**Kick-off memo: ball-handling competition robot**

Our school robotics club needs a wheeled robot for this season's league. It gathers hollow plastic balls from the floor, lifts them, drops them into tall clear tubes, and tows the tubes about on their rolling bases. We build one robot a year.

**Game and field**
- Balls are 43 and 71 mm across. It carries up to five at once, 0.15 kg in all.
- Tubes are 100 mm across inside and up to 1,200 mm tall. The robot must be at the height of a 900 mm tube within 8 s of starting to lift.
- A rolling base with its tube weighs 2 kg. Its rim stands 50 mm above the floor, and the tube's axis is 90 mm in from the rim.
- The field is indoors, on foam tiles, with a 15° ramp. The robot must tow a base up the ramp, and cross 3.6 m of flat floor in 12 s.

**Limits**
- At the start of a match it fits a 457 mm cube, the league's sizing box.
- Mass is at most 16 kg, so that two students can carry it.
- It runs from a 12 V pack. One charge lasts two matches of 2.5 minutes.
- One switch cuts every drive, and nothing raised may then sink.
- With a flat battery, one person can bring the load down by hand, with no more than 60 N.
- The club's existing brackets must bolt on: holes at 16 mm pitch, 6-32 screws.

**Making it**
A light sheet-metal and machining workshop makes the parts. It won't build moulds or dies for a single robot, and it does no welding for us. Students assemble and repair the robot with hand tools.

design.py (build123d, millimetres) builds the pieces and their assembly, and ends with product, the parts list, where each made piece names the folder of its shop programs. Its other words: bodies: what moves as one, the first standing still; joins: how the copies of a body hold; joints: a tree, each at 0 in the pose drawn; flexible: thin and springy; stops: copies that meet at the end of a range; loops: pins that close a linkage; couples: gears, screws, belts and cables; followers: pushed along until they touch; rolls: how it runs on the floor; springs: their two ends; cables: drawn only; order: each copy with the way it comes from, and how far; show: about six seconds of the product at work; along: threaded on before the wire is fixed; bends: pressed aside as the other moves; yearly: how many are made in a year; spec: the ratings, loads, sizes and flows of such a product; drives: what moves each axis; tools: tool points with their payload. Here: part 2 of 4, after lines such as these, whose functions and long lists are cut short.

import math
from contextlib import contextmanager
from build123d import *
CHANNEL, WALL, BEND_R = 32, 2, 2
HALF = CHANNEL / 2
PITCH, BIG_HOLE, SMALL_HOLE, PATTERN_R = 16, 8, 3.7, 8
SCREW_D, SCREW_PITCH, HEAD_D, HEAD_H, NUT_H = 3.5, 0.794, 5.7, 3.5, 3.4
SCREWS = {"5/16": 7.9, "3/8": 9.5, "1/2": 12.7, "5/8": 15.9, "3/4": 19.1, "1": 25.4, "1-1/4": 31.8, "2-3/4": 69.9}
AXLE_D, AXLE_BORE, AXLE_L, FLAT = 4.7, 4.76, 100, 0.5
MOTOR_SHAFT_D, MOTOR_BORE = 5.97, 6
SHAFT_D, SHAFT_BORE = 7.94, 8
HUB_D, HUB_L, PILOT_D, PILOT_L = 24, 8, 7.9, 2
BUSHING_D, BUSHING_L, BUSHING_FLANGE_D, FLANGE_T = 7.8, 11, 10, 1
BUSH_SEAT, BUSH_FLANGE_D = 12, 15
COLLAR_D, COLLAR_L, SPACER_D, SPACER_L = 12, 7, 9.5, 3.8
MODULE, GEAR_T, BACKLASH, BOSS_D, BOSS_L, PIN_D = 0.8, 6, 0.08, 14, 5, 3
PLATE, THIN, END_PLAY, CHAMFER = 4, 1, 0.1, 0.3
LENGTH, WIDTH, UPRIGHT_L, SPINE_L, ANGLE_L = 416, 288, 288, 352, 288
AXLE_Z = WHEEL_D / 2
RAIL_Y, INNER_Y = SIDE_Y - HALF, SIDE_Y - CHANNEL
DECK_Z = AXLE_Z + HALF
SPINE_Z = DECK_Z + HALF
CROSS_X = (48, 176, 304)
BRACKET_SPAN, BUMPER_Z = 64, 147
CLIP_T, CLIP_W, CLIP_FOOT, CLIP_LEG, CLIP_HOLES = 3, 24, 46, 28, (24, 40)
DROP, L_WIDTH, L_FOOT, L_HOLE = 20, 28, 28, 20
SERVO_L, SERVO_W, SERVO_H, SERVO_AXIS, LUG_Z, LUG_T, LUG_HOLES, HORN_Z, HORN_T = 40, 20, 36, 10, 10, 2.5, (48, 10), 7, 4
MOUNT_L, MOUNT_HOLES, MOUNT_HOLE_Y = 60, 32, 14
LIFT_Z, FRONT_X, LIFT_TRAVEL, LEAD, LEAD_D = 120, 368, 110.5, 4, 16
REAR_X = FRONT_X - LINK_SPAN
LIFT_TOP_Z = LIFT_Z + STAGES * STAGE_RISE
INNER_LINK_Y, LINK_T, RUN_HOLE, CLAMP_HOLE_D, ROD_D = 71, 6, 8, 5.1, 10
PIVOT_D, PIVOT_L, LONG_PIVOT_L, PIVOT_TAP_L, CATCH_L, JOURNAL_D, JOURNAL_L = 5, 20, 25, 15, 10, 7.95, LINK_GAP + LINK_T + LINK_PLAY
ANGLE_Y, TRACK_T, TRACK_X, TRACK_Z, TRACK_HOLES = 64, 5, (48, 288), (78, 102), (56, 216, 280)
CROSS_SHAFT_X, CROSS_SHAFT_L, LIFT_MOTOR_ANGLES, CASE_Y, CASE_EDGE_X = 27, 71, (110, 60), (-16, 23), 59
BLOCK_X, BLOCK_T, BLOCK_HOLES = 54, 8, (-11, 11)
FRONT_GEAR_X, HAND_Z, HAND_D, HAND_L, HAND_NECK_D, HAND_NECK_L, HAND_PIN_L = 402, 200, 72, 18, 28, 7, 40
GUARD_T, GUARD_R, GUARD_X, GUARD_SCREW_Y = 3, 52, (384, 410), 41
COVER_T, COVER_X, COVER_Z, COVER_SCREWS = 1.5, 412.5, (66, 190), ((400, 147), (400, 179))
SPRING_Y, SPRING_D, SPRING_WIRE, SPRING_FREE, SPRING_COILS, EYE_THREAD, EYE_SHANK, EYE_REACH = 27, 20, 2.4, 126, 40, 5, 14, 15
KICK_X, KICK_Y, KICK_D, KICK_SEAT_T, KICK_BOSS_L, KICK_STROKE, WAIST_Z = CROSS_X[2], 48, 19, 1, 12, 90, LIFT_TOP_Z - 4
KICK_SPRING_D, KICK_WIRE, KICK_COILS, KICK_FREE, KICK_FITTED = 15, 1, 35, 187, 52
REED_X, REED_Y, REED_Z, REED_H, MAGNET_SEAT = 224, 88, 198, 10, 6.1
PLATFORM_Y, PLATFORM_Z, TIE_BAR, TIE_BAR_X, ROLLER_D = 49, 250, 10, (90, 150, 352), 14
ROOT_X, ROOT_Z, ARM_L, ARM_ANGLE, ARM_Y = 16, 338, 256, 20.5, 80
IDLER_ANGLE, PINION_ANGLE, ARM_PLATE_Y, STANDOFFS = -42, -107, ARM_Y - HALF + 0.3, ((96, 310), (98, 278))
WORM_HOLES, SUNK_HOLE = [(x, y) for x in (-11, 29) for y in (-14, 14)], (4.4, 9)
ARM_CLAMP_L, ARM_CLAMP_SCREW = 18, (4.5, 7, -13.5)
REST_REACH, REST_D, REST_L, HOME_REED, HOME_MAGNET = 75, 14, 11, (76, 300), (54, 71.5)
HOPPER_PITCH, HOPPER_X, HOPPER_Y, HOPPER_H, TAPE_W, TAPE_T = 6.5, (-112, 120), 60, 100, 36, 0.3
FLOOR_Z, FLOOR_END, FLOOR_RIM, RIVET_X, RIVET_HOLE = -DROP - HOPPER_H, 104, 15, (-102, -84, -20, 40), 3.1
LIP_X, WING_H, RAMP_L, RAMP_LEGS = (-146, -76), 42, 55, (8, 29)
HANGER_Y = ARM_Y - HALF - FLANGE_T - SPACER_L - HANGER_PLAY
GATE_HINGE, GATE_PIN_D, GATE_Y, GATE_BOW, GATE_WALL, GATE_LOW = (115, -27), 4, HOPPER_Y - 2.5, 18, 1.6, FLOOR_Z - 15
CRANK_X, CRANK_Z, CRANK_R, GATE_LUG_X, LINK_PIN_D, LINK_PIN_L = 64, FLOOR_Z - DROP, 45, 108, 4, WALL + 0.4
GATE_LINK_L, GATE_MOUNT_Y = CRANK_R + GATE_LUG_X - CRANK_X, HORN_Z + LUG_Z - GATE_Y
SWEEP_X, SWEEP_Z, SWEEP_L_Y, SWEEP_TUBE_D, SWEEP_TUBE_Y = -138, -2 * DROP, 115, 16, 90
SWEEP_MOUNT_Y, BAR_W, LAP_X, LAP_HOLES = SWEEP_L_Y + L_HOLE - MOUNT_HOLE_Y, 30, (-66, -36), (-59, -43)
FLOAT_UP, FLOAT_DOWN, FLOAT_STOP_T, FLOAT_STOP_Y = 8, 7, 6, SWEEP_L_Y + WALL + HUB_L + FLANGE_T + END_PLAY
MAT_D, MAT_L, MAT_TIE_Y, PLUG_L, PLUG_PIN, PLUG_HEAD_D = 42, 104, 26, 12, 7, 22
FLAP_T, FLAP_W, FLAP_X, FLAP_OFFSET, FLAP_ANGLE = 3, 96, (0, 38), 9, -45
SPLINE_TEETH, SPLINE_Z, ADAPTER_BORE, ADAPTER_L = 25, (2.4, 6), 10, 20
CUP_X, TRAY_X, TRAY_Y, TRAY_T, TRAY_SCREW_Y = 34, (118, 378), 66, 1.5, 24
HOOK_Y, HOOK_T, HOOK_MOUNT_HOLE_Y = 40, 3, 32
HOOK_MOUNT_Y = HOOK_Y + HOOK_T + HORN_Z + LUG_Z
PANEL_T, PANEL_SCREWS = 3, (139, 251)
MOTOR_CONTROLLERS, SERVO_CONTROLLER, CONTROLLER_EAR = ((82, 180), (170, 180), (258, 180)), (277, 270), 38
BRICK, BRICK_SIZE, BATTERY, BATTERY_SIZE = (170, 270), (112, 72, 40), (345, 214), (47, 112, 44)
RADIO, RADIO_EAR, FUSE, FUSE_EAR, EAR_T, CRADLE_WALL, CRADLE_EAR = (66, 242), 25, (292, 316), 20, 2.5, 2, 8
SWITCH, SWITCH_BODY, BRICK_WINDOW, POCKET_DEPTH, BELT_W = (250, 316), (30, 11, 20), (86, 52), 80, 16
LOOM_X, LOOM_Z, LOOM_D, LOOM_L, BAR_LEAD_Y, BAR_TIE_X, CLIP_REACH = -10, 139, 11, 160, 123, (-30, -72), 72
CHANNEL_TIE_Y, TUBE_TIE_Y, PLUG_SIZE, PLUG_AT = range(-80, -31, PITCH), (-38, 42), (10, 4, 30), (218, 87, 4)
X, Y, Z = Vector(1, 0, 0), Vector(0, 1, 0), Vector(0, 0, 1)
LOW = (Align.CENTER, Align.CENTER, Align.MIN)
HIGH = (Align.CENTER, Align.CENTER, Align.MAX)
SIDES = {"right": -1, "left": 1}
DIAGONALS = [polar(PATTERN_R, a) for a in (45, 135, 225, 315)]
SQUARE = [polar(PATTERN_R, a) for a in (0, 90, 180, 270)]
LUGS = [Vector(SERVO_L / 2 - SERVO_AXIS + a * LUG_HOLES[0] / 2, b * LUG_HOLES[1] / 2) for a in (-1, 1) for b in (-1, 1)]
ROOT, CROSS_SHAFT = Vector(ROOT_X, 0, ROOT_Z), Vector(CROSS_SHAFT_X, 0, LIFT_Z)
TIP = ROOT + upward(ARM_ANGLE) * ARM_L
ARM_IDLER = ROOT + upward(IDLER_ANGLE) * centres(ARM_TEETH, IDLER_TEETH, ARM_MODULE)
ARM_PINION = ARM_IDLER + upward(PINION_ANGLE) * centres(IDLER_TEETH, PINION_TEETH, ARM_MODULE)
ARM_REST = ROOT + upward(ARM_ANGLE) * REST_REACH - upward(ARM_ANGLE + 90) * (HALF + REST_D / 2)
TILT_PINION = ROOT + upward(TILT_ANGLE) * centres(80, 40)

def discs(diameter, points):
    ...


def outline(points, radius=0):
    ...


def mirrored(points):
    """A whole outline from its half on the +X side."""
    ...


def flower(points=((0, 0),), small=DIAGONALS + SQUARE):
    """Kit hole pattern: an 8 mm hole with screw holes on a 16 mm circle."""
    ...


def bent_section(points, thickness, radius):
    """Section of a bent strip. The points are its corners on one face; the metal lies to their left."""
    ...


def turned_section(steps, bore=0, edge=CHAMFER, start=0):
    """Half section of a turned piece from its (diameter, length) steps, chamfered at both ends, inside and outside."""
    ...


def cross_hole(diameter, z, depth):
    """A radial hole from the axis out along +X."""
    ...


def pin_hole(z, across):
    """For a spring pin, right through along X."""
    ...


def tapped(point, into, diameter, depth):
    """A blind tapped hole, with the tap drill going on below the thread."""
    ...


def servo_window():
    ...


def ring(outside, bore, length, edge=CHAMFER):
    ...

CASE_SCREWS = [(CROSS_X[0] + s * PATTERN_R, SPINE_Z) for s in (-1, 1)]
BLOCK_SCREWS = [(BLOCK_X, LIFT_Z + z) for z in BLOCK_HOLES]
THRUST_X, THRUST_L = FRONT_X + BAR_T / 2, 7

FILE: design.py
def make_kick_seat():  # its pilot stands in a hole of the cross channel, and the post on its boss
    with BuildPart() as part:
        revolve(turned_section([(PILOT_D, WALL - 0.4), (KICK_D, KICK_SEAT_T), (ROD_D, KICK_BOSS_L)], CLAMP_HOLE_D, start=0.4 - WALL), Axis.Z)
    return part.part


def make_kick_sleeve():
    # Pushes the platform straight up while the links lie flat. Right down it stands on its seat, and is the platform's rest
    length, catch = WAIST_Z - DECK_Z - KICK_SEAT_T, KICK_BOSS_L + 2 * INNER_LINK_Y - KICK_STROKE
    outer, pocket, guide, bore = KICK_D / 2, KICK_SPRING_D / 2 + 0.5, ROD_D / 2 + 0.2, 6.3
    with BuildPart() as part:
        revolve(Plane.XZ * outline([(pocket, 0.5), (pocket + 0.5, 0), (outer, 0), (outer, length - 7), (outer + 4, length - 3), (outer + 4, length), (bore + 0.5, length), (bore, length - 0.5),
                                    (bore, catch), (guide, catch), (guide, KICK_FITTED), (pocket, KICK_FITTED)]), Axis.Z)
    return part.part


def make_eye_bolt():
    with BuildPart() as part:
        revolve(turned_section([(EYE_THREAD, EYE_SHANK), (8, EYE_REACH - 4)], start=-EYE_SHANK), Axis.Z)
        extrude(Plane.XZ * discs(12, [(0, EYE_REACH)]), 2, both=True)
        extrude(Plane.XZ * discs(5, [(0, EYE_REACH)]), 4, both=True, mode=Mode.SUBTRACT)
    return part.part


def make_thrust_seat():
    return ring(19, 8.2, 2)


def make_thrust_race():  # with the ball cage
    with BuildPart() as part:
        revolve(turned_section([(17, THRUST_L - 4), (18.8, 2)], SHAFT_BORE, start=2), Axis.Z)
    return part.part


HAND_WEB = HAND_PIN_L - (FRONT_GEAR_X + GEAR_T - THRUST_X) - 0.2


def make_hand_wheel():
    # Winds the lift with the power off, geared down 80:120, with 50 N at most on its knurled rim
    neck, rim = HAND_NECK_D / 2, HAND_D / 2
    with BuildPart() as part:
        revolve(Plane.XZ * outline([(4.05, 0), (neck, 0), (neck, HAND_NECK_L), (rim - 1, HAND_NECK_L), (rim, HAND_NECK_L + 1), (rim, HAND_L - 1), (rim - 1, HAND_L),
                                    (HUB_D / 2, HAND_L), (HUB_D / 2, HAND_WEB), (4.05, HAND_WEB)]), Axis.Z)
        extrude(discs(SCREW_D, DIAGONALS), HAND_WEB, dir=Z, mode=Mode.SUBTRACT)
    return part.part


def make_gear_guard():
    """Built in place, round the hand wheel's gears."""
    low, tab, outer = LIFT_Z - 10, LIFT_Z + 10, GUARD_R + GUARD_T
    with BuildPart() as part:
        with BuildSketch(Plane.YZ.offset(GUARD_X[0])):
            for r, mode in ((outer, Mode.ADD), (GUARD_R, Mode.SUBTRACT)):
                with Locations((0, HAND_Z)):
                    Circle(r, mode=mode)
                with Locations((0, low)):
                    Rectangle(2 * r, HAND_Z - low, align=(Align.CENTER, Align.MIN), mode=mode)
        extrude(amount=GUARD_X[1] - GUARD_X[0])
        foot = extrude(Plane.XY.offset(low) * bent_section([(GUARD_X[0], outer), (THRUST_X, outer), (THRUST_X, GUARD_SCREW_Y - 6)], GUARD_T, GUARD_T), tab - low, dir=Z)
        mirror(foot, Plane.XZ)
        extrude(Plane.YZ.offset(THRUST_X) * discs(SMALL_HOLE, [(s * GUARD_SCREW_Y, LIFT_Z) for s in (-1, 1)]), GUARD_T, dir=X, mode=Mode.SUBTRACT)
        extrude(Plane.XZ * discs(SMALL_HOLE, COVER_SCREWS), outer, both=True, mode=Mode.SUBTRACT)
    return part.part


def make_guard_cover():
    # Built in place: a clear front for the guard, over both gears and their mesh
    side, bend = GUARD_R + GUARD_T, 2
    with BuildPart() as part:
        section = bent_section([(GUARD_X[0], side), (COVER_X, side), (COVER_X, -side), (GUARD_X[0], -side)], COVER_T, bend)
        extrude(Plane.XY.offset(COVER_Z[0]) * section, COVER_Z[1] - COVER_Z[0], dir=Z)
        with BuildSketch(Plane.YZ.offset(COVER_X)):
            with Locations((0, HAND_Z)):
                Circle(side - bend)
                Rectangle(2 * (side - bend), HAND_Z - COVER_Z[1], align=(Align.CENTER, Align.MAX))
        extrude(amount=COVER_T)
        extrude(Plane.YZ.offset(COVER_X) * discs(HAND_NECK_D + 2, [(0, HAND_Z)]), COVER_T, dir=X, mode=Mode.SUBTRACT)
        extrude(Plane.XZ * discs(4, COVER_SCREWS), side + COVER_T, both=True, mode=Mode.SUBTRACT)
    return part.part


def make_reed_switch():  # it senses a magnet 8 mm from its -X end, untouched, and is set in its slots
    with BuildPart() as part:
        with BuildSketch():
            with Locations((-5, 0)):
                RectangleRounded(58, 12, 2)
            with Locations((-PITCH, 0), (PITCH, 0)):
                SlotCenterToCenter(6, SMALL_HOLE, mode=Mode.SUBTRACT)
        extrude(amount=REED_H)
    return part.part


# ---------------------------------------------------------------- platform and arm


def make_platform_side():
    """Drawn in the robot's x and z: a slot for the sliding head, an eye for the fixed one, and a neck up to the arm's root."""
    low = LIFT_TOP_Z - 13
    with BuildPart() as part:
        with BuildSketch():
            add(outline([(66, low), (204, low), (213, WAIST_Z), (344, WAIST_Z), (353, low), (380, low), (380, PLATFORM_Z), (110, PLATFORM_Z), (104, 318), (20, 351), (4, 349), (2, 330), (36, 298), (63, 298)], 4))
            with Locations((REAR_X + LIFT_TRAVEL / 2, LIFT_TOP_Z)):
                SlotCenterToCenter(LIFT_TRAVEL + 2, ROLLER_D + 0.4, mode=Mode.SUBTRACT)
            with Locations((82, 280)):
                SlotCenterToCenter(30, 13, 90, mode=Mode.SUBTRACT)
            add(discs(ROLLER_D + 0.3, [(FRONT_X, LIFT_TOP_Z)]), mode=Mode.SUBTRACT)
            add(discs(BUSH_SEAT, [(ROOT_X, ROOT_Z)]), mode=Mode.SUBTRACT)
            add(discs(PIVOT_D + 0.3, [(ARM_IDLER.X, ARM_IDLER.Z)]), mode=Mode.SUBTRACT)
            add(discs(SMALL_HOLE, [*STANDOFFS, *[(x, PLATFORM_Z - TIE_BAR / 2) for x in TIE_BAR_X]]), mode=Mode.SUBTRACT)
        extrude(amount=PLATE / 2, both=True)
    return part.part


def make_tie_bar():
    with BuildPart() as part:
        Box(TIE_BAR, 2 * PLATFORM_Y, TIE_BAR)
        for s in (-1, 1):
            add(tapped(Y * s * PLATFORM_Y, -Y * s, SCREW_D, 11), mode=Mode.SUBTRACT)
        extrude(discs(SCREW_D, [(0, s * TRAY_SCREW_Y) for s in (-1, 1)]), TIE_BAR, both=True, mode=Mode.SUBTRACT)
        Hole(MAGNET_SEAT / 2)
    return part.part


WORM_PLACE = Pos(ARM_PINION.X, ARM_PINION.Z) * Rot(0, 0, -90)
HOME_REED_HOLES = [(HOME_REED[0], HOME_REED[1] + s * PITCH) for s in (-1, 1)]


def make_arm_motor_plate():  # the idler runs against its top face, where the motor's screws are sunk
    with BuildPart() as part:
        with BuildSketch():
            add(outline([(19, 245), (63, 245), (72, 268), (105, 268), (105, 352), (86, 345), (86, 324), (42, 318), (19, 301)], 4))
            add(discs(PIVOT_D + 0.3, [(ARM_IDLER.X, ARM_IDLER.Z)]), mode=Mode.SUBTRACT)
            add(WORM_PLACE * discs(SHAFT_BORE + 2, [(0, 0)]), mode=Mode.SUBTRACT)
            add(discs(SMALL_HOLE, [*STANDOFFS, *HOME_REED_HOLES, (ARM_REST.X, ARM_REST.Z)]), mode=Mode.SUBTRACT)
        extrude(amount=PLATE)
        with Locations(WORM_PLACE * Pos(0, 0, PLATE)), Locations(*WORM_HOLES):
            CounterSinkHole(SUNK_HOLE[0] / 2, SUNK_HOLE[1] / 2, PLATE, 90)
    return part.part


def make_arm_rest():  # the folded arm lies on it, and its encoder is zeroed there
    return ring(REST_D, SMALL_HOLE, REST_L)


def make_tilt_servo_plate():
    with BuildPart() as part:
        with BuildSketch():
            add(outline([(88, 271), (106, 271), (106, 346), (44, 346), (44, 316), (88, 316)], 4))
            add(Pos(TILT_PINION.X, TILT_PINION.Z) * servo_window(), mode=Mode.SUBTRACT)
            add(discs(SMALL_HOLE, STANDOFFS), mode=Mode.SUBTRACT)
        extrude(amount=WALL)
    return part.part


ARM_TUBE_Y = ARM_Y - HALF + WALL + ARM_CLAMP_L


def make_arm_tube():
    with BuildPart() as part:
        Cylinder(SHAFT_D / 2, 2 * ARM_TUBE_Y)
        chamfer(part.edges().filter_by(GeomType.CIRCLE), CHAMFER)
        Hole(SHAFT_D / 2 - 1.5)
    return part.part


def make_ball_cup():
    """Takes the 43 mm balls that are loaded by hand, in front of the arm's tube. Built about its own axis, at its height in the robot; a lug lies on the first tie bar."""
    rows, wall = ((33, 214), (39, 230), (43.5, 264), (45, 320)), 1.6
    with BuildPart() as part:
        with BuildSketch(Plane.XZ):
            with BuildLine():
                inside = [(r - wall, z + wall * (z == rows[0][1])) for r, z in rows]
                Spline(*rows)
                Spline(*inside)
                Polyline(rows[0], (0, rows[0][1]), (0, inside[0][1]), inside[0])
                Line(rows[-1], inside[-1])
            make_face()
        revolve(axis=Axis.Z)
        with BuildSketch(Plane.XY.offset(PLATFORM_Z)):
            add(outline(mirrored([(TRAY_SCREW_Y + 6, 14), (TRAY_SCREW_Y + 6, TIE_BAR_X[0] - CUP_X + 6)]), 3).rotate(Axis.Z, -90))
            Circle(41.8, mode=Mode.SUBTRACT)
            add(discs(SMALL_HOLE + 0.1, [(TIE_BAR_X[0] - CUP_X, s * TRAY_SCREW_Y) for s in (-1, 1)]), mode=Mode.SUBTRACT)
        extrude(amount=PLATE)
    return part.part


def make_tray():
    """Built in place on the platform, under the hopper."""
    rear, front = TRAY_X
    side = [(rear, PLATFORM_Z), (front - 6, PLATFORM_Z), (front - 6, 270), (292, 270), (268, 298), (rear, 298)]
    with BuildPart() as part:
        extrude(Plane.YZ.offset(rear) * bent_section([(-TRAY_Y, 300), (-TRAY_Y, PLATFORM_Z), (TRAY_Y, PLATFORM_Z), (TRAY_Y, 300)], TRAY_T, 2), front - rear, dir=X)
        extrude(Plane.XZ * outline(side), TRAY_Y, both=True, mode=Mode.INTERSECT)
        extrude(Plane.XZ * bent_section([(front - 6, PLATFORM_Z), (front, PLATFORM_Z), (front, 298)], TRAY_T, 2), TRAY_Y - 6, both=True)
        extrude(Plane.XY.offset(PLATFORM_Z) * discs(4, [(x, s * TRAY_SCREW_Y) for x in TIE_BAR_X[1:] for s in (-1, 1)]), TRAY_T, dir=Z, mode=Mode.SUBTRACT)
    return part.part


# ---------------------------------------------------------------- hopper and sweeper, built about the tip shaft

RIVET_HOLES = [(x, FLOOR_Z + FLOOR_RIM - 6) for x in RIVET_X]
HANGER_HOLES = [(x, s * (HANGER_Y - L_HOLE)) for s in (-1, 1) for x in (-PATTERN_R, PATTERN_R)]
STUD_HOLES = [(CRANK_X + SERVO_AXIS + s * MOUNT_HOLES / 2, GATE_MOUNT_Y + MOUNT_HOLE_Y) for s in (-1, 1)]
TAPE_X = (HOPPER_X[0] + TAPE_W / 2, HOPPER_X[1] - TAPE_W / 2)


def make_hopper():
    """118 wide inside, so that a 71 and a 43 mm ball pass abreast."""
    with BuildPart() as part:
        extrude(Plane.YZ.offset(HOPPER_X[0]) * bent_section([(HOPPER_Y, FLOOR_Z), (HOPPER_Y, -DROP), (-HOPPER_Y, -DROP), (-HOPPER_Y, FLOOR_Z)], THIN, THIN), HOPPER_X[1] - HOPPER_X[0], dir=X)
        extrude(Plane.XZ * (discs(RIVET_HOLE, RIVET_HOLES) + discs(GATE_PIN_D + 0.2, [GATE_HINGE])), HOPPER_Y, both=True, mode=Mode.SUBTRACT)
        extrude(discs(SMALL_HOLE, HANGER_HOLES), DROP + THIN, dir=-Z, mode=Mode.SUBTRACT)
    return part.part


def make_hopper_floor():
    """The studs for the gate's servo are pressed in flush, so that nothing stands in a ball's way."""
    side, top = HOPPER_Y - THIN, FLOOR_Z + FLOOR_RIM
    with BuildPart() as part:
        extrude(Plane.YZ.offset(HOPPER_X[0]) * bent_section([(-side, top), (-side, FLOOR_Z), (side, FLOOR_Z), (side, top)], THIN, THIN), FLOOR_END - HOPPER_X[0], dir=X)
        extrude(Plane.XZ * discs(RIVET_HOLE, RIVET_HOLES), HOPPER_Y, both=True, mode=Mode.SUBTRACT)
        extrude(Plane.XY.offset(FLOOR_Z) * discs(3, STUD_HOLES), THIN, dir=Z, mode=Mode.SUBTRACT)
    return part.part


def make_hopper_lip():
    """A scoop with two wings that lies in the hopper's mouth and reaches under the sweeper."""
    side, low, top = HOPPER_Y - 2 * THIN, FLOOR_Z + THIN, FLOOR_Z + THIN + WING_H
    with BuildPart() as part:
        extrude(Plane.YZ.offset(LIP_X[0]) * bent_section([(-side, top), (-side, low), (side, low), (side, top)], THIN, THIN), LIP_X[1] - LIP_X[0], dir=X)
        with BuildSketch(Plane.XZ) as wing:
            add(outline([(LIP_X[0], low), (LIP_X[1], low), (LIP_X[1], low + FLOOR_RIM), (HOPPER_X[0] + 4, top), (LIP_X[0], top)]))
            fillet([v for v in wing.vertices() if v.Y > low + 1], 5)
            add(discs(RIVET_HOLE, [p for p in RIVET_HOLES if p[0] < LIP_X[1]]), mode=Mode.SUBTRACT)
        extrude(amount=side, both=True, mode=Mode.INTERSECT)
    return part.part


def make_corner_ramp():  # one in each corner of the floor's end steers the small balls to the middle
    with BuildPart() as part:
        loft([Plane.XY.offset(z) * outline([(1.2, 0), (leg, 0), (0, leg), (0, 1.2)]) for z, leg in zip((0, RAMP_L), RAMP_LEGS)])
    return part.part


def make_gate():
    """The hopper's white front. It hangs from its top edge, and when it is open its hollow side turns the balls down into the goal's tube."""
    edge, (hinge_x, hinge_z) = FLOOR_END + 1, GATE_HINGE

    def bow(x):
        with BuildSketch() as segment:
            with BuildLine():
                ThreePointArc((x, -GATE_Y), (x + GATE_BOW, 0), (x, GATE_Y))
                Polyline((x, GATE_Y), (FLOOR_END, GATE_Y), (FLOOR_END, -GATE_Y), (x, -GATE_Y))
            make_face()
        return segment.sketch

    with BuildPart() as part:
        extrude(Plane.XY.offset(GATE_LOW) * bow(edge + GATE_WALL + 0.2), hinge_z - GATE_LOW, dir=Z)
        extrude(Plane.XY.offset(GATE_LOW) * bow(edge), hinge_z - GATE_LOW - GATE_WALL, dir=Z, mode=Mode.SUBTRACT)
        with Locations((edge, 0, 0)):
            Box(2, 2 * GATE_Y, -2 * GATE_LOW, align=(Align.MAX, Align.CENTER, Align.CENTER), mode=Mode.SUBTRACT)
        extrude(Plane.XZ * discs(GATE_PIN_D + 5, [GATE_HINGE]), HOPPER_Y - THIN - 0.5, both=True)
        extrude(Plane.XZ * discs(GATE_PIN_D + 0.5, [GATE_HINGE]), HOPPER_Y, both=True, mode=Mode.SUBTRACT)
        with BuildSketch(Plane.XZ.offset(GATE_Y)):  # the lug for the link
            with Locations((GATE_LUG_X, CRANK_Z + 5)):
                SlotCenterToCenter(10, 10, 90)
        extrude(amount=-6)
        extrude(Plane.XZ.offset(GATE_Y) * discs(4, [(GATE_LUG_X, CRANK_Z)]), 6, dir=Y, mode=Mode.SUBTRACT)
    return part.part


def make_gate_pin():
    with BuildPart() as part:
        revolve(turned_section([(GATE_PIN_D, 2 * HOPPER_Y + 5)], start=-HOPPER_Y - 2.5), Axis.Z)
    return part.part


def make_gate_link():  # shut, it lies in line with the servo's horn, so that the balls cannot push the gate open
    with BuildPart() as part:
        with BuildSketch():
            with Locations((GATE_LINK_L / 2, 0)):
                SlotCenterToCenter(GATE_LINK_L, 9)
            add(discs(LINK_PIN_D + 0.2, [(0, 0), (GATE_LINK_L, 0)]), mode=Mode.SUBTRACT)
        extrude(amount=WALL)
    return part.part


def edge_tape(x):
    side, top = HOPPER_Y + TAPE_T, TAPE_T - DROP
    with BuildPart() as part:
        extrude(Plane.YZ.offset(x) * bent_section([(side, FLOOR_Z + 18), (side, top), (-side, top), (-side, FLOOR_Z + 18)], TAPE_T, 2 * THIN), TAPE_W / 2, both=True)
        extrude(Plane.XZ * discs(GATE_PIN_D + 0.2, [GATE_HINGE]), side, both=True, mode=Mode.SUBTRACT)
    return part.part


def make_mouth_tape():
    return edge_tape(TAPE_X[0])


def make_front_tape():
    return edge_tape(TAPE_X[1])


BRACKET_HOLES, SERVO_MOUNT_HOLES = (-PATTERN_R, PATTERN_R), [SWEEP_X + SERVO_AXIS + s * MOUNT_HOLES / 2 for s in (-1, 1)]


def strip(start, end, holes):
    with BuildPart() as part:
        with BuildSketch():
            add(outline([(start, -BAR_W / 2), (end, -BAR_W / 2), (end, BAR_W / 2), (start, BAR_W / 2)], 6))
            add(discs(SMALL_HOLE, [(x, 0) for x in (*holes, *LAP_HOLES)]), mode=Mode.SUBTRACT)
        extrude(amount=WALL)
    return part.part


def make_root_strip():
    return strip(LAP_X[0], 20, BRACKET_HOLES)


def make_sweeper_bar():
    return strip(SWEEP_X - 20, LAP_X[1], SERVO_MOUNT_HOLES)


def make_float_stop():
    # Fast on the tip shaft. The root strip rocks between its two toes, so that the roller floats from 40 to 76 above the lip
    strip_top = 2 * WALL - DROP
    front, rear = ([Vector(s * x, strip_top).rotate(Axis.Z, angle) for x in (15, 20)] for s, angle in ((1, FLOAT_DOWN), (-1, -FLOAT_UP)))
    with BuildPart() as part:
        extrude(outline([(16, -8), *front, (21, 0), (6, 8), (-6, 8), (-21, 0), *rear[::-1], (-16, -8)], 1), FLOAT_STOP_T, dir=Z)
        Hole(AXLE_BORE / 2, FLOAT_STOP_T)
        add(cross_hole(3, FLOAT_STOP_T / 2, 8).rotate(Axis.Z, 90), mode=Mode.SUBTRACT)
    return part.part


def make_sweeper_tube():
    with BuildPart() as part:
        Cylinder(SWEEP_TUBE_D / 2, 2 * SWEEP_TUBE_Y)
        Hole(SWEEP_TUBE_D / 2 - 1)
        extrude(Plane.YZ * discs(PIN_D, [(0, s * (SWEEP_TUBE_Y - PLUG_PIN)) for s in (-1, 1)]), SWEEP_TUBE_D, both=True, mode=Mode.SUBTRACT)
    return part.part


def make_tube_plug():
    """When the arm is folded, its head lies on the arm's outer flange."""
    with BuildPart() as part:
        revolve(turned_section([(SWEEP_TUBE_D - 2.2, PLUG_L), (PLUG_HEAD_D, HUB_L)], ADAPTER_BORE, start=-PLUG_L), Axis.Z)
        add(pin_hole(-PLUG_PIN, SWEEP_TUBE_D), mode=Mode.SUBTRACT)
        add(cross_hole(4, HUB_L / 2, PLUG_HEAD_D), mode=Mode.SUBTRACT)
    return part.part


def make_sweeper_mat():
    # A roll of knobbed rubber mat; the layers of the roll are drawn as one
    core, knobs, rows = MAT_D / 2 - 2, 18, 13
    step = MAT_L / rows
    with BuildPart() as part:
        Cylinder(core, MAT_L)
        Hole(SWEEP_TUBE_D / 2 - 0.4)
        heights = [(k + 0.5) * step - MAT_L / 2 for k in range(rows)]
        spots = [Rot(0, 0, 360 * (n + k / 2) / knobs) * Pos(core, 0, z) for k, z in enumerate(heights) for n in range(knobs) if abs(abs(z) - MAT_TIE_Y) > 3]
        with Locations(*spots):
            Box(4, 4.4, 5.4)
        with Locations((FLAP_X[0], FLAP_OFFSET)):
            Box(MAT_D, FLAP_T, FLAP_W, align=(Align.MIN, Align.MIN, Align.CENTER), mode=Mode.SUBTRACT)
    return part.part


def make_sweeper_flap():
    # Rolled in with the mat, under its ties. It trails, reaches 40 from the axis, and flicks balls of both sizes under the roller
    with BuildPart() as part:
        with BuildSketch():
            add(outline([(FLAP_X[0], -FLAP_W / 2), (FLAP_X[1], -FLAP_W / 2), (FLAP_X[1], FLAP_W / 2), (FLAP_X[0], FLAP_W / 2)], 3))
            add(discs(7, [(16.5, s * MAT_TIE_Y) for s in (-1, 1)]), mode=Mode.SUBTRACT)
        extrude(amount=FLAP_T)
    return part.part


def make_mat_tie():
    with BuildPart() as part:
        Cylinder(MAT_D / 2 - 0.6, 3.6)
        with Locations((MAT_D / 2, 0)):
            Box(4, 6, 5)
        Hole(MAT_D / 2 - 2)
    return part.part


# ---------------------------------------------------------------- goal hook


def make_hook():
    """Lowered, its tooth reaches to 35 above the floor, behind the rim of a goal's base."""
    with BuildPart() as part:
        with BuildSketch():
            add(outline([(6, -8), (6, 13), (-20, 13), (-36, 30), (-72, 30), (-72, -16), (-64, -16), (-63, 19), (-41, 19), (-12, -8)], 3))
            Circle(13.5)
            add(flower(small=DIAGONALS), mode=Mode.SUBTRACT)
        extrude(amount=HOOK_T)
    return part.part


def make_hook_servo_mount():
    """Built in place: an upright plate for the servo, with a foot on the rear cross channel."""
    rear, front = CROSS_X[0] - HALF + 2, CROSS_X[0] + HALF - 2
    with BuildPart() as part:
        extrude(Plane.XZ.offset(-HOOK_MOUNT_Y) * outline([(1, 31), (31, 31), (31, 76), (rear, 76), (rear, 73), (front, 73), (front, 77.5), (46, 77.5), (40, 91), (1, 91)]), WALL, dir=Y)
        extrude(Plane.YZ.offset(rear) * bent_section([(HOOK_MOUNT_HOLE_Y - 4.5, DECK_Z), (HOOK_MOUNT_Y + WALL, DECK_Z), (HOOK_MOUNT_Y + WALL, 73)], WALL, BEND_R), front - rear, dir=X)
        extrude(Plane.XZ.offset(-HOOK_MOUNT_Y) * Pos(HALF, AXLE_Z) * Rot(0, 0, 90) * servo_window(), WALL, dir=Y, mode=Mode.SUBTRACT)
        extrude(Plane.XY.offset(DECK_Z) * discs(SMALL_HOLE, [(CROSS_X[0] + s * PATTERN_R, HOOK_MOUNT_HOLE_Y) for s in (-1, 1)]), WALL, dir=Z, mode=Mode.SUBTRACT)
    return part.part


# ---------------------------------------------------------------- electronics: each stands on z = 0, the panel's inner face


def cradle_ears(size):
    return [(a * size[0] / 4, b * (size[1] / 2 + CRADLE_EAR)) for a in (-1, 1) for b in (-1, 1)]


def two_ears(reach):
    return [(-reach, 0), (reach, 0)]


POCKET_EARS = [(s * (BATTERY_SIZE[0] / 2 + CRADLE_EAR + 0.5), y) for s in (-1, 1) for y in (-44, 8)]
PANEL_UNITS = [(p, two_ears(CONTROLLER_EAR)) for p in (*MOTOR_CONTROLLERS, SERVO_CONTROLLER)] + [(RADIO, two_ears(RADIO_EAR)), (FUSE, two_ears(FUSE_EAR)), (BRICK, cradle_ears(BRICK_SIZE)), (BATTERY, POCKET_EARS)]


def make_electronics_panel():
    with BuildPart() as part:
        with BuildSketch():
            add(outline([(0, 131), (LENGTH, 131), (LENGTH, 330), (118, 330), (98, 264), (0, 264)], 6))
            with Locations(SWITCH):
                RectangleRounded(SWITCH_BODY[0] + 0.3, SWITCH_BODY[1] + 0.3, 1.6, mode=Mode.SUBTRACT)
            with Locations(BRICK):
                RectangleRounded(*BRICK_WINDOW, 6, mode=Mode.SUBTRACT)
            add(discs(4, [(x, z) for x in (HALF, LENGTH - HALF) for z in PANEL_SCREWS]), mode=Mode.SUBTRACT)
            add(discs(4, [(p[0] + e[0], p[1] + e[1]) for p, ears in PANEL_UNITS for e in ears]), mode=Mode.SUBTRACT)
        extrude(amount=PANEL_T)
    return part.part


def cased(size, ear, sockets):
    """A bought case with two screw ears and (x, y, width, height) sockets in its face."""
    with BuildPart() as part:
        Box(*size, align=LOW)
        fillet(part.edges().filter_by(Axis.Z), 3)
        chamfer(part.edges().group_by(Axis.Z)[-1], 1)
        with BuildSketch():
            RectangleRounded(2 * ear + 9, min(size[1] - 6, 24), 3)
            add(discs(SMALL_HOLE, two_ears(ear)), mode=Mode.SUBTRACT)
        extrude(amount=EAR_T)
        for x, y, w, h in sockets:
            with Locations((x, y, size[2])):
                Box(w, h, 6, align=HIGH, mode=Mode.SUBTRACT)
    return part.part


CONTROLLER_SIZE, TERMINAL_PITCH, TERMINAL_SIZE = (64, 56, 22), 6, (52, 10, 12)

DATA_SOCKETS = [(s * 20, 18, 11, 9) for s in (-1, 1)]


def make_motor_controller():
    return cased(CONTROLLER_SIZE, CONTROLLER_EAR, DATA_SOCKETS + [(s * 12, -14, 11, 4) for s in (-1, 1)])


def make_servo_controller():
    return cased(CONTROLLER_SIZE, CONTROLLER_EAR, DATA_SOCKETS + [(7 * k - 17.5, -10, 3.2, 8.5) for k in range(6)])


def terminals(count):
    with BuildPart() as part:
        with Locations((0, -(CONTROLLER_SIZE[1] + TERMINAL_SIZE[1]) / 2)):
            Box(count * TERMINAL_PITCH + 4, *TERMINAL_SIZE[1:], align=LOW)
            with Locations((0, 0, TERMINAL_SIZE[2])), GridLocations(TERMINAL_PITCH, 0, count, 1):
                Hole(1.9, 2)
            with Locations((0, -TERMINAL_SIZE[1] / 2, 5)), GridLocations(TERMINAL_PITCH, 0, count, 1):
                Box(3.4, 8, 3.4, mode=Mode.SUBTRACT)
    return part.part


def make_motor_terminals():
    return terminals(8)


def make_servo_terminals():
    return terminals(4)


def make_radio():
    return cased((38, 34, 18), RADIO_EAR, [(8, 6, 12, 5), (-8, -8, 9, 5)])


def make_fuse_holder():  # the pack plugs into its +X socket
    return cased((28, 14, 16), FUSE_EAR, [(s * 7, 0, 8, 4) for s in (-1, 1)])


def make_brick():  # its screen and buttons look out through the panel's window
    with BuildPart() as part:
        Box(*BRICK_SIZE, align=LOW)
        fillet(part.edges().filter_by(Axis.X), 4)
        with Locations((-20, 0)):
            Box(32, 46, 1, align=LOW, mode=Mode.SUBTRACT)
        with Locations((16, 0), (16, 16), (16, -16), (32, 0)):
            Box(10, 10, 1, align=LOW, mode=Mode.SUBTRACT)
        with Locations((BRICK_SIZE[0] / 2, 0, 22)), GridLocations(0, 13, 1, 4):
            Box(16, 10, 9, mode=Mode.SUBTRACT)
        with Locations((-BRICK_SIZE[0] / 2, -19.5, 22)):
            Box(16, 9, 8, mode=Mode.SUBTRACT)
    return part.part


def make_battery():
    """Ten sub-C cells in shrink sleeve, two abreast."""
    cell = BATTERY_SIZE[1] / 5
    with BuildPart() as part:
        with BuildSketch():
            with GridLocations(BATTERY_SIZE[0] - cell, cell, 2, 5):
                Circle(cell / 2 - 0.01)
            RectangleRounded(BATTERY_SIZE[0] - 5, BATTERY_SIZE[1] - 5, 10)
        extrude(amount=BATTERY_SIZE[2])
    return part.part


def make_brick_cradle():
    # A printed cage that shuts the brick in against the panel
    length, width, height = BRICK_SIZE[0] + 0.6, BRICK_SIZE[1] + 0.6, BRICK_SIZE[2] + 0.3
    with BuildPart() as part:
        Box(length + 2 * CRADLE_WALL, width + 2 * CRADLE_WALL, height + CRADLE_WALL, align=LOW)
        fillet(part.edges().filter_by(Axis.Z), 2)
        with BuildSketch():
            with Locations(*[(x, y - math.copysign(2, y)) for x, y in cradle_ears(BRICK_SIZE)]):
                RectangleRounded(11, 13, 3)
            add(discs(SMALL_HOLE + 0.1, cradle_ears(BRICK_SIZE)), mode=Mode.SUBTRACT)
        extrude(amount=EAR_T)
        Box(length, width, height, align=LOW, mode=Mode.SUBTRACT)
        with BuildSketch(Plane.XY.offset(height)):
            RectangleRounded(length - 14, width - 14, 5)
        extrude(amount=CRADLE_WALL, mode=Mode.SUBTRACT)
        with Locations((0, 0, height / 2)):
            Box(length + 10, width - 16, height - 14, mode=Mode.SUBTRACT)
    return part.part


POCKET_W, POCKET_FLOOR = BATTERY_SIZE[0] + 0.6 + 2 * CRADLE_WALL, -BATTERY_SIZE[1] / 2 - CRADLE_WALL
STANDING = (Align.CENTER, Align.MIN, Align.MIN)


def make_battery_cradle():
    """A pocket that is open at the top: the pack lifts out once its strap is undone."""
    with BuildPart() as part:
        with Locations((0, POCKET_FLOOR)):
            Box(POCKET_W, POCKET_DEPTH + CRADLE_WALL, BATTERY_SIZE[2] + 0.3 + CRADLE_WALL, align=STANDING)
        fillet(part.edges().filter_by(Axis.Z).group_by(Axis.Y)[0], CRADLE_WALL)
        with BuildSketch():
            with Locations(*[(x - math.copysign(2.5, x), y) for x, y in POCKET_EARS]):
                RectangleRounded(15, 12, 3)
            add(discs(SMALL_HOLE + 0.1, POCKET_EARS), mode=Mode.SUBTRACT)
        extrude(amount=EAR_T)
        with Locations((0, POCKET_FLOOR + CRADLE_WALL)):
            Box(POCKET_W - 2 * CRADLE_WALL, POCKET_DEPTH, BATTERY_SIZE[2] + 0.3, align=STANDING, mode=Mode.SUBTRACT)
    return part.part


def make_battery_strap():  # round the pocket and over the pack
    with BuildPart() as part:
        with BuildSketch(Plane.XY.offset(BATTERY_SIZE[2] / 2)) as band:
            add(outline(mirrored([(POCKET_W / 2, POCKET_FLOOR), (POCKET_W / 2, BATTERY_SIZE[1] / 2)])))
            fillet(band.vertices().group_by(Axis.Y)[-1], 13)
            fillet(band.vertices().group_by(Axis.Y)[0], CRADLE_WALL)
            inside = band.sketch
            offset(amount=1.2)
            add(inside, mode=Mode.SUBTRACT)
        extrude(amount=BELT_W / 2, both=True)
    return part.part


TOP_UNIT_HOLES = [(s * PATTERN_R, 0) for s in (-1, 1)]


def make_infrared_seeker():  # on the bracket of the left rear upright
    with BuildPart() as part:
        Box(32, 36, 14, align=LOW)
        fillet(part.edges().filter_by(Axis.Z).group_by(Axis.Y)[0], 14)
        chamfer(part.edges().group_by(Axis.Z)[-1], 2)
        with Locations((0, 12.5)):
            Box(11, 7, 8, align=LOW, mode=Mode.SUBTRACT)
        extrude(discs(SCREW_D, TOP_UNIT_HOLES), 9, dir=Z, mode=Mode.SUBTRACT)
    return part.part


def make_main_switch():
    with BuildPart() as part:
        Box(*SWITCH_BODY, align=HIGH)
        fillet(part.edges().filter_by(Axis.Z), 1.5)
        Box(SWITCH_BODY[0] + 3, SWITCH_BODY[1] + 3, 2, align=LOW)
        extrude(Plane.XZ * outline([(-12, 2), (12, 2), (12, 5), (0, 3), (-12, 3)]), 4.5, both=True)
        barb = SWITCH_BODY[0] / 2
        extrude(Plane.XZ * outline(mirrored([(barb, -8), (barb + 0.6, -PANEL_T - 0.5), (barb + 0.6, -PANEL_T - 0.05)])), 3, both=True)
        with Locations((0, 0, -SWITCH_BODY[2])), GridLocations(16, 0, 2, 1):
            Box(0.8, 6.3, 6, align=HIGH)
    return part.part


def make_split_loom():  # drawn at its free size; the motor plate's hole closes its slit by 0.6, and the slit is left out
    ribs, outer = LOOM_L // 4, LOOM_D / 2
    with BuildPart() as part:
        wall = [(r, 4 * k + z - LOOM_L / 2) for k in range(ribs) for r, z in ((outer, 0), (outer, 2.4), (outer - 0.8, 2.4), (outer - 0.8, 4))]
        revolve(Plane.XZ * outline([(outer - 1.3, -LOOM_L / 2), *wall, (outer - 1.3, LOOM_L / 2)]), Axis.Z)
    return part.part


def cable_tie(width, height, radius):
    with BuildPart() as part:
        with BuildSketch():
            RectangleRounded(width + 2, height + 2, radius + 1)
            RectangleRounded(width, height, radius, mode=Mode.SUBTRACT)
        extrude(amount=1.2, both=True)
        with Locations((0, height / 2 + 0.5, 0)):
            Box(4.5, 3.5, 4.5, align=(Align.CENTER, Align.MIN, Align.CENTER))
    return part.part


def make_cable_clip():
    with BuildPart() as part:
        with BuildSketch(Plane.YZ):
            with Locations((0, 6.5)):
                RectangleRounded(19, 13, 2)
                RectangleRounded(17, 11, 1, mode=Mode.SUBTRACT)
        extrude(amount=2.5, both=True)
        Box(20, 14, 1, align=LOW)
    return part.part


def make_loom_tie():
    return cable_tie(LOOM_D, LOOM_D, LOOM_D / 2 - 0.01)


def make_bar_tie():
    return cable_tie(BAR_W + 0.1, WALL + 2, 0.2)


def make_channel_tie():  # through a hole of a channel's flange, and round its edge
    return cable_tie(HALF - BIG_HOLE / 2 + 0.4, WALL, 0.01)


def make_tube_tie():
    return cable_tie(SHAFT_D, SHAFT_D, SHAFT_D / 2 - 0.01)


def make_lead_plug():  # the two halves of a servo extension lead's connector
    with BuildPart() as part:
        Box(*PLUG_SIZE)
        chamfer(part.edges().filter_by(Axis.Z), 0.5)
    return part.part


def make_plug_tie():
    return cable_tie(*PLUG_SIZE[:2], 0.2)


# ---------------------------------------------------------------- standard parts


def socket_screw(diameter, length, head_d, head_h, key, shoulder=None):
    steps = [(diameter, length)] + ([shoulder] if shoulder else [])
    with BuildPart() as part:
        revolve(turned_section(steps + [(head_d, head_h)], start=-sum(s[1] for s in steps)), Axis.Z)
        with BuildSketch(Plane.XY.offset(head_h)):
            RegularPolygon(key / 2, 6, major_radius=False)
        extrude(amount=-0.55 * head_h, mode=Mode.SUBTRACT)
    return part.part


def make_kit_screw(size):
    return socket_screw(SCREW_D, SCREWS[size], HEAD_D, HEAD_H, 2.78)


def make_metric_screw(diameter, length):
    return socket_screw(diameter, length, {3: 5.5, 4: 7}[diameter], diameter, {3: 2.5, 4: 3}[diameter])


def make_flanged_screw(length):
    """ISO 7380-2, M5."""
    with BuildPart() as part:
        with BuildSketch(Plane.XZ):
            with BuildLine():
                Polyline((1.9, 2.75), (0, 2.75), (0, -length), (PIVOT_D / 2 - 0.5, -length), (PIVOT_D / 2, 0.5 - length), (PIVOT_D / 2, 0), (5.9, 0), (5.9, 1), (4.6, 1))
                RadiusArc((4.6, 1), (1.9, 2.75), -5)
            make_face()
        revolve(axis=Axis.Z)
        with BuildSketch(Plane.XY.offset(2.75)):
            RegularPolygon(1.5, 6, major_radius=False)
        extrude(amount=-2, mode=Mode.SUBTRACT)
    return part.part


def make_sunk_screw():
    """ISO 10642, M4 x 10."""
    with BuildPart() as part:
        revolve(Plane.XZ * outline([(0, 0), (0, -10), (1.6, -10), (2, -9.6), (2, -2.48), (4.48, 0)]), Axis.Z)
        with BuildSketch():
            RegularPolygon(1.25, 6, major_radius=False)
        extrude(amount=-1.7, mode=Mode.SUBTRACT)
    return part.part


def make_link_pin():
    return socket_screw(3, 3.5, 7, 2, 2, (LINK_PIN_D, LINK_PIN_L))


def make_wheel_pin():
    return socket_screw(6, 11, 13, 5.5, 4, (SHAFT_D, HAND_PIN_L))


def make_set_screw(diameter, length):
    with BuildPart() as part:
        revolve(turned_section([(diameter, length)], start=-length), Axis.Z)
        with BuildSketch():
            RegularPolygon(diameter / 4, 6, major_radius=False)
        extrude(amount=-1.9, mode=Mode.SUBTRACT)
    return part.part


def hex_nut(diameter, flats, low, high, ring_d, ring_low, ring_high):
    with BuildPart() as part:
        with BuildSketch(Plane.XY.offset(low)):
            RegularPolygon(flats / 2, 6, major_radius=False)
        extrude(amount=high - low)
        with Locations((0, 0, ring_low)):
            Cylinder(ring_d / 2, ring_high - ring_low, align=LOW)
        Hole(diameter / 2, 20)
    return part.part


def make_kep_nut():  # its toothed washer bites, so a finger holds it while the screw is driven
    return hex_nut(SCREW_D, 7.9, 0.7, NUT_H, 8.4, 0, 0.7)


def make_lock_nut():
    return hex_nut(PIVOT_D, 8, 0, 4.7, 7, 4.7, 6.2)


def make_flange_nut():
    return hex_nut(PIVOT_D, 8, 1, 6.2, 11.8, 0, 1)


def make_servo_nut():
    return hex_nut(3, 5.5, 0, 2.4, 4.8, 2.4, 4)


def make_thrust_nut():
    return hex_nut(8, 13, 0, 6.8, 11.5, 6.8, 9.2)


def make_spring_pin(length):
    """3.4 across when free, drawn as it sits in its drilled hole."""
    with BuildPart() as part:
        Cylinder(PIN_D / 2, length)
        Hole(0.9)
        Box(2, 0.3, length, align=(Align.MIN, Align.CENTER, Align.CENTER), mode=Mode.SUBTRACT)
    return part.part


def make_rivet(grip):
    with BuildPart() as part:
        with BuildSketch(Plane.XZ):
            with BuildLine():
                Polyline((2.6, 0), (1.5, 0), (1.5, -grip), (2.6, -grip))
                RadiusArc((2.6, -grip), (0, -grip - 1.8), 2.8)
                Line((0, -grip - 1.8), (0, 1.8))
                RadiusArc((0, 1.8), (2.6, 0), 2.8)
            make_face()
        revolve(axis=Axis.Z)
    return part.part


def make_stud():
    with BuildPart() as part:
        Cylinder(1.5, 8, align=LOW)
        chamfer(part.edges().sort_by(Axis.Z)[-1], CHAMFER)
    return part.part


def make_insert():
    with BuildPart() as part:
        Cylinder(2, 4, align=HIGH)
        Hole(1.5)
    return part.part


def make_push_on_washer():  # its teeth are left out
    with BuildPart() as part:
        revolve(Plane.XZ * outline([(4.5, 0), (4.5, 0.3), (3.3, 0.3), (GATE_PIN_D / 2, 1.1), (GATE_PIN_D / 2, 0.8), (3.3, 0)]), Axis.Z)
    return part.part


def make_magnet():
    with BuildPart() as part:
        Cylinder(3, 3, align=LOW)
    return part.part


# ---------------------------------------------------------------- where each copy goes, in the order of assembly

places, bodies, joins, joints, stops, loops, couples, followers, springs, order = {}, {"frame": []}, [], [], [], [], [], [], [], []
now = {"body": "frame", "frame": Location(), "steps": order}
ARM_FRAME, HOPPER_FRAME = Pos(ROOT) * Rot(0, -ARM_ANGLE, 0), Pos(TIP) * Rot(0, HOPPER_PITCH, 0)
FAR, HOPPER_OUT = 500, {"arm": 130, "hopper": -130}


def at(point, z=Z, x=None):
    return Location(Plane(origin=point, x_dir=x, z_dir=z))


def world(vector):
    return list((now["frame"] * Pos(vector)).position - now["frame"].position)


@contextmanager
def working(**changes):
    before = dict(now)
    now.update(changes)
    yield
    now.update(before)


def in_hopper(*points):
    return [(HOPPER_FRAME * Pos(point)).position for point in points]


def approach(way):
    """One direction, or a list of moves from the piece's place outward."""
    if isinstance(way, str):
        return {"in_place": way}
    return {} if way is None else {"path": [world(move) for move in way]} if isinstance(way, list) else {"from": world(way), "travel": FAR}


def put(piece, place, way=None, body=None, along=False):
    """Places a copy and gives its name. With `along` it goes in with the copy before it."""
    places.setdefault(piece, []).append(now["frame"] * place)
    name, steps = f"{piece}-{len(places[piece])}", now["steps"]
    bodies.setdefault(body or now["body"], []).append(name)
    if along:
        steps[-1]["put"].append(name)
    else:
        steps.append({"put": [name], **approach(way)})
    return name


@contextmanager
def group(name, way, **changes):
    """What is put inside is built aside, and then goes in as one."""
    steps = []
    with working(steps=steps, **changes):
        yield
    now["steps"] += [{"group": name, "steps": steps}, {"put": ["@" + name], **approach(way)}]


def clear(out, length, exit_way):
    """Straight out; or out by its own length, and then away in one direction or by a list of moves."""
    return out if exit_way is None else [out * (length + 0.5), *(exit_way if isinstance(exit_way, list) else [exit_way * FAR])]


def drive_in(piece, points, out, length, exit_way=None):
    for k, point in enumerate(points):
        put(piece, at(point, out), clear(out, length, exit_way), along=k > 0)


def screws(size, points, out, exit_way=None):
    """Kit screws whose heads face `out`. Where a wall is in the way they come in sideways, from `exit_way`."""
    drive_in(f"Screw {SCREWS[size]:.0f}", points, out, SCREWS[size], exit_way)


def bolts(points, out, grip, exit_way=None, nut_way=None):
    size = next(size for size, length in SCREWS.items() if length >= grip + NUT_H)
    screws(size, points, out, exit_way)
    for point in points:
        put("Kep nut", at(point - out * grip, -out), clear(-out, SCREWS[size] - grip, nut_way))


def set_screw(place, z, shaft_d, diameter, length, exit_way=None):
    """On the flat of the shaft along this place's Z; the flat faces its X."""
    plane = Plane(place)
    drive_in(f"Set screw M{diameter}x{length}", [plane.from_local_coords((shaft_d / 2 - FLAT + length, 0, z))], plane.x_dir, length + 5, exit_way)


def points_on(place, points, z=0):
    return [Plane(place).from_local_coords((*tuple(p)[:2], z)) for p in points]


def hinge(name, on, point, axis=Y, **more):
    joints.append({"name": name, "type": "hinge", "on": on, "moves": name, "at": list(point), "axis": list(axis), **more})


def mesh(turn, teeth, toward, other):
    """The turn of a gear that lies at the angle `toward` from one whose first tooth is at `turn`, chosen so that its set screw can be reached from above."""
    exact = toward + 180 + (180 - (turn - toward) * teeth) / other
    return 90 + (exact - 90 + 180 / other) % (360 / other) - 180 / other


def spring_pin(piece, place, z, boss):
    """Through this boss and its shaft, along the place's X."""
    plane = Plane(place)
    joins.append([put(piece, at(plane.from_local_coords((0, 0, z)), plane.x_dir), plane.x_dir), boss, "press"])


def geared(teeth, place, hub_piece="Motor hub", exit_way=None):
    """A hub, its set screw or pin, and a kit gear screwed to its face."""
    out = Plane(place).z_dir
    boss = put(hub_piece, place, clear(out, 30, exit_way))
    if hub_piece == "Shaft hub":
        spring_pin("Drive pin", place, -HUB_L / 2, boss)
    else:
        set_screw(place, -HUB_L / 2, MOTOR_SHAFT_D, 4, 8)
    gear = put(f"Gear {teeth}", place, clear(out, 20, exit_way))
    screws("1/2", points_on(place, DIAGONALS, GEAR_T), out, exit_way)
    return gear


def gearmotor(place, turned, body, way, pieces=("Gearmotor", "Motor end cap", "Motor shaft")):
    """`place` lays the motor; `turned` is the direction of its shaft's flat."""
    plane = Plane(place)
    case = put(pieces[0], place, way)
    put(pieces[1], place, along=True)
    return [case, put(pieces[2], at(plane.origin, plane.z_dir, turned), body=body, along=True)]


def servo(place, body, kind="Servo", output="Servo horn", turned=None, from_behind=False):
    """Where a long horn covers the lugs, the screws go in `from_behind`."""
    plane = Plane(place)
    pair = [put(kind, place, plane.z_dir), put(output, at(plane.origin, plane.z_dir, turned or plane.x_dir), body=body, along=True)]
    s = -1 if from_behind else 1
    head, nut = (LUG_T - LUG_Z, -LUG_Z - WALL)[::s]
    drive_in("Screw M3x10", points_on(place, LUGS, head), plane.z_dir * s, 10)
    for ends, away in ((LUGS[:2], -plane.x_dir), (LUGS[2:], plane.x_dir)):
        drive_in("Servo nut", points_on(place, ends, nut), -plane.z_dir * s, 5.5, away)
    return pair


def bushings(point, s, inner=True, away=Z):
    """In the flanges of the channel whose axis passes through this point."""
    for side in (s, -s)[: 1 + inner]:
        put("Bushing", at(point + Y * side * HALF, Y * side), [Y * side * (BUSHING_L + 1), away * FAR])


def track_bolts(s, holes):
    bolts([Vector(x, s * (ANGLE_Y + WALL + TRACK_T), SPINE_Z) for x in holes], Y * s, WALL + TRACK_T, nut_way=Z)


def lay_gear_case():
    """Two plates on the spine's rear end carry the cross shaft and the lift's motors."""
    left, right = CASE_Y[1] + PLATE, CASE_Y[0] - PLATE
    with group("motor plate", -Y):
        joins.append([put("Lift motor plate", at(Y * CASE_Y[0], -Y, X)), put("Flanged bush", at(CROSS_SHAFT + Y * right, -Y), -Y), "press"])
    bolts([Vector(x, right, z) for x, z in CASE_SCREWS], -Y, PLATE + WALL, nut_way=Z)
    for x, z in CASE_SCREWS:
        put("Case spacer", at((x, HALF, z), Y), Y)
    with group("side plate", Y):
        joins.append([put("Lift side plate", at(Y * left, -Y, X)), put("Flanged bush", at(CROSS_SHAFT + Y * CASE_Y[1], -Y), -Y), "press"])
    bolts([Vector(x, left, z) for x, z in CASE_SCREWS], Y, left - HALF + WALL, nut_way=Z)


def lay_base():
    for s in SIDES.values():
        with group(f"side {s + 1}", Y * s if s > 0 else None):
            put("Rail", at((0, s * RAIL_Y, AXLE_Z), Z, X))
            for end, inward in ((0, X), (LENGTH, -X)):
                corner = Vector(end, s * RAIL_Y, AXLE_Z)
                put("Corner clip", at(corner - Z * (HALF - WALL), Z, inward), Z)
                end_face, side_face = at(corner, -inward, Z), at(corner + inward * HALF + Y * s * HALF, Y * s, Z)
                along_the_rail = [inward * 50, Z * FAR]
                put("Flat bracket", side_face, Y * s)
                bolts(points_on(side_face, DIAGONALS, -WALL), -Y * s, 2 * WALL, along_the_rail)  # the key goes through the holes of the other flange
                put("Flat bracket", end_face, -inward)
                bolts([corner + inward * CLIP_T + q for q in (Y * PATTERN_R, -Y * PATTERN_R, Z * PATTERN_R)], inward, WALL + CLIP_T, along_the_rail)
                bolts([corner + inward * x - Z * HALF for x in CLIP_HOLES[: 1 if end else 2]], -Z, WALL + CLIP_T)
                put("Upright", at(corner + inward * HALF + Z * HALF, inward, Z), Z)
                bolts(points_on(end_face, [X * BRACKET_SPAN + q for q in SQUARE], -WALL), inward, 2 * WALL, Z)
                bolts(points_on(side_face, [X * BRACKET_SPAN + q for q in SQUARE[::2]], WALL), Y * s, 2 * WALL, nut_way=Z)
            for x in CROSS_X:
                put("Corner clip", at((x, s * INNER_Y, DECK_Z - WALL), -Z, -Y * s), -Y * s)
                bolts([Vector(x + d, s * (INNER_Y - CLIP_T), AXLE_Z) for d in (-PATTERN_R, PATTERN_R)], -Y * s, WALL + CLIP_T, nut_way=Z)
    for x in CROSS_X:
        put("Cross channel", at((x, -INNER_Y, AXLE_Z), -Z, Y), Z)
    for s in SIDES.values():
        put("Inner angle", at((CROSS_X[0] - HALF + ANGLE_L * (s < 0), s * ANGLE_Y, DECK_Z), Z, X * s), Z)
        bolts([Vector(x, s * (INNER_Y - y), DECK_Z + WALL) for x in CROSS_X for y in CLIP_HOLES], Z, 2 * WALL + CLIP_T)
        put("Track", at((0, s * (ANGLE_Y + WALL + TRACK_T / 2), 0), -Y, X), Z)
        track_bolts(s, TRACK_HOLES[:1])
    with group("spine", Z):
        put("Spine", at((CROSS_X[0] - HALF, 0, SPINE_Z), Z, X))
        lay_gear_case()
    bolts([Vector(x + d, 0, DECK_Z - WALL) for x in CROSS_X for d in (-PATTERN_R, PATTERN_R)], -Z, 2 * WALL)
    with group("bearing block", X):
        joins.append([put("Bearing block", at((BLOCK_X - BLOCK_T / 2, 0, LIFT_Z), X, Y)), put("Flanged bush", at((BLOCK_X + BLOCK_T / 2, 0, LIFT_Z), X), X), "press"])
    for y, out in ((CASE_Y[1] + PLATE, Y), (CASE_Y[0] - PLATE, -Y)):
        screws("1/2", [Vector(x, y, z) for x, z in BLOCK_SCREWS], out)
    put("Reed switch", at((REED_X, REED_Y, DECK_Z + WALL), Z, X), Z)
    bolts([Vector(REED_X + d, REED_Y, DECK_Z + WALL + REED_H) for d in (-PITCH, PITCH)], Z, REED_H + WALL)


def lay_hook():
    pivot = Vector(HALF, 0, AXLE_Z)
    put("Short channel", at(pivot - Z * HALF, -X, Z), -X)
    bolts([pivot + X * (HALF - WALL) + Y * s * PATTERN_R for s in (-1, 1)], -X, 2 * WALL, nut_way=-Z)
    bushings(pivot, 1, away=-Z)
    raised = at(pivot + Y * (HOOK_Y + HOOK_T), -Y, -Z)
    with group("hook servo", -X):
        put("Hook servo mount", Location())
        pair = servo(at(pivot + Y * (HOOK_MOUNT_Y - LUG_Z), -Y, Z), "hook")
        with working(body="hook"):
            put("Hook", raised, -Y)
            coupler = at(pivot + Y * HOOK_Y, Y, -X)
            put("Horn coupler", coupler, -Y)
            screws("5/8", points_on(coupler, DIAGONALS, -HUB_L), -Y)
    bolts([Vector(CROSS_X[0] + d, HOOK_MOUNT_HOLE_Y, DECK_Z - WALL) for d in (PATTERN_R, -PATTERN_R)], -Z, 2 * WALL, nut_way=-X)
    with working(body="hook"):
        hub_place = at(pivot - Y * HOOK_Y, -Y, -X)
        with group("right hook", -X):
            put("Axle hub", hub_place)
            put("Hook", at(pivot - Y * HOOK_Y, -Y, -Z), -Y)
            screws("5/16", points_on(hub_place, DIAGONALS, HOOK_T), -Y)
        collars = [at(pivot + Y * s * (HALF + FLANGE_T + END_PLAY), Y * s, -X) for s in (-1, 1)]
        for place in collars:
            put("Collar", place, -X)
        put("Axle", at(pivot + Y * HOOK_Y, -Y, -X), -Y)
        for place in collars:
            set_screw(place, COLLAR_L / 2, AXLE_D, 4, 4)
        for place in (coupler, hub_place):
            set_screw(place, -HUB_L / 2, AXLE_D, 4, 8)
    hinge("hook", "frame", pivot, -Y, range=[0, 90])  # lowered, the tip pulls nearly in line with the axle, so towing hardly loads the servo
    return pair
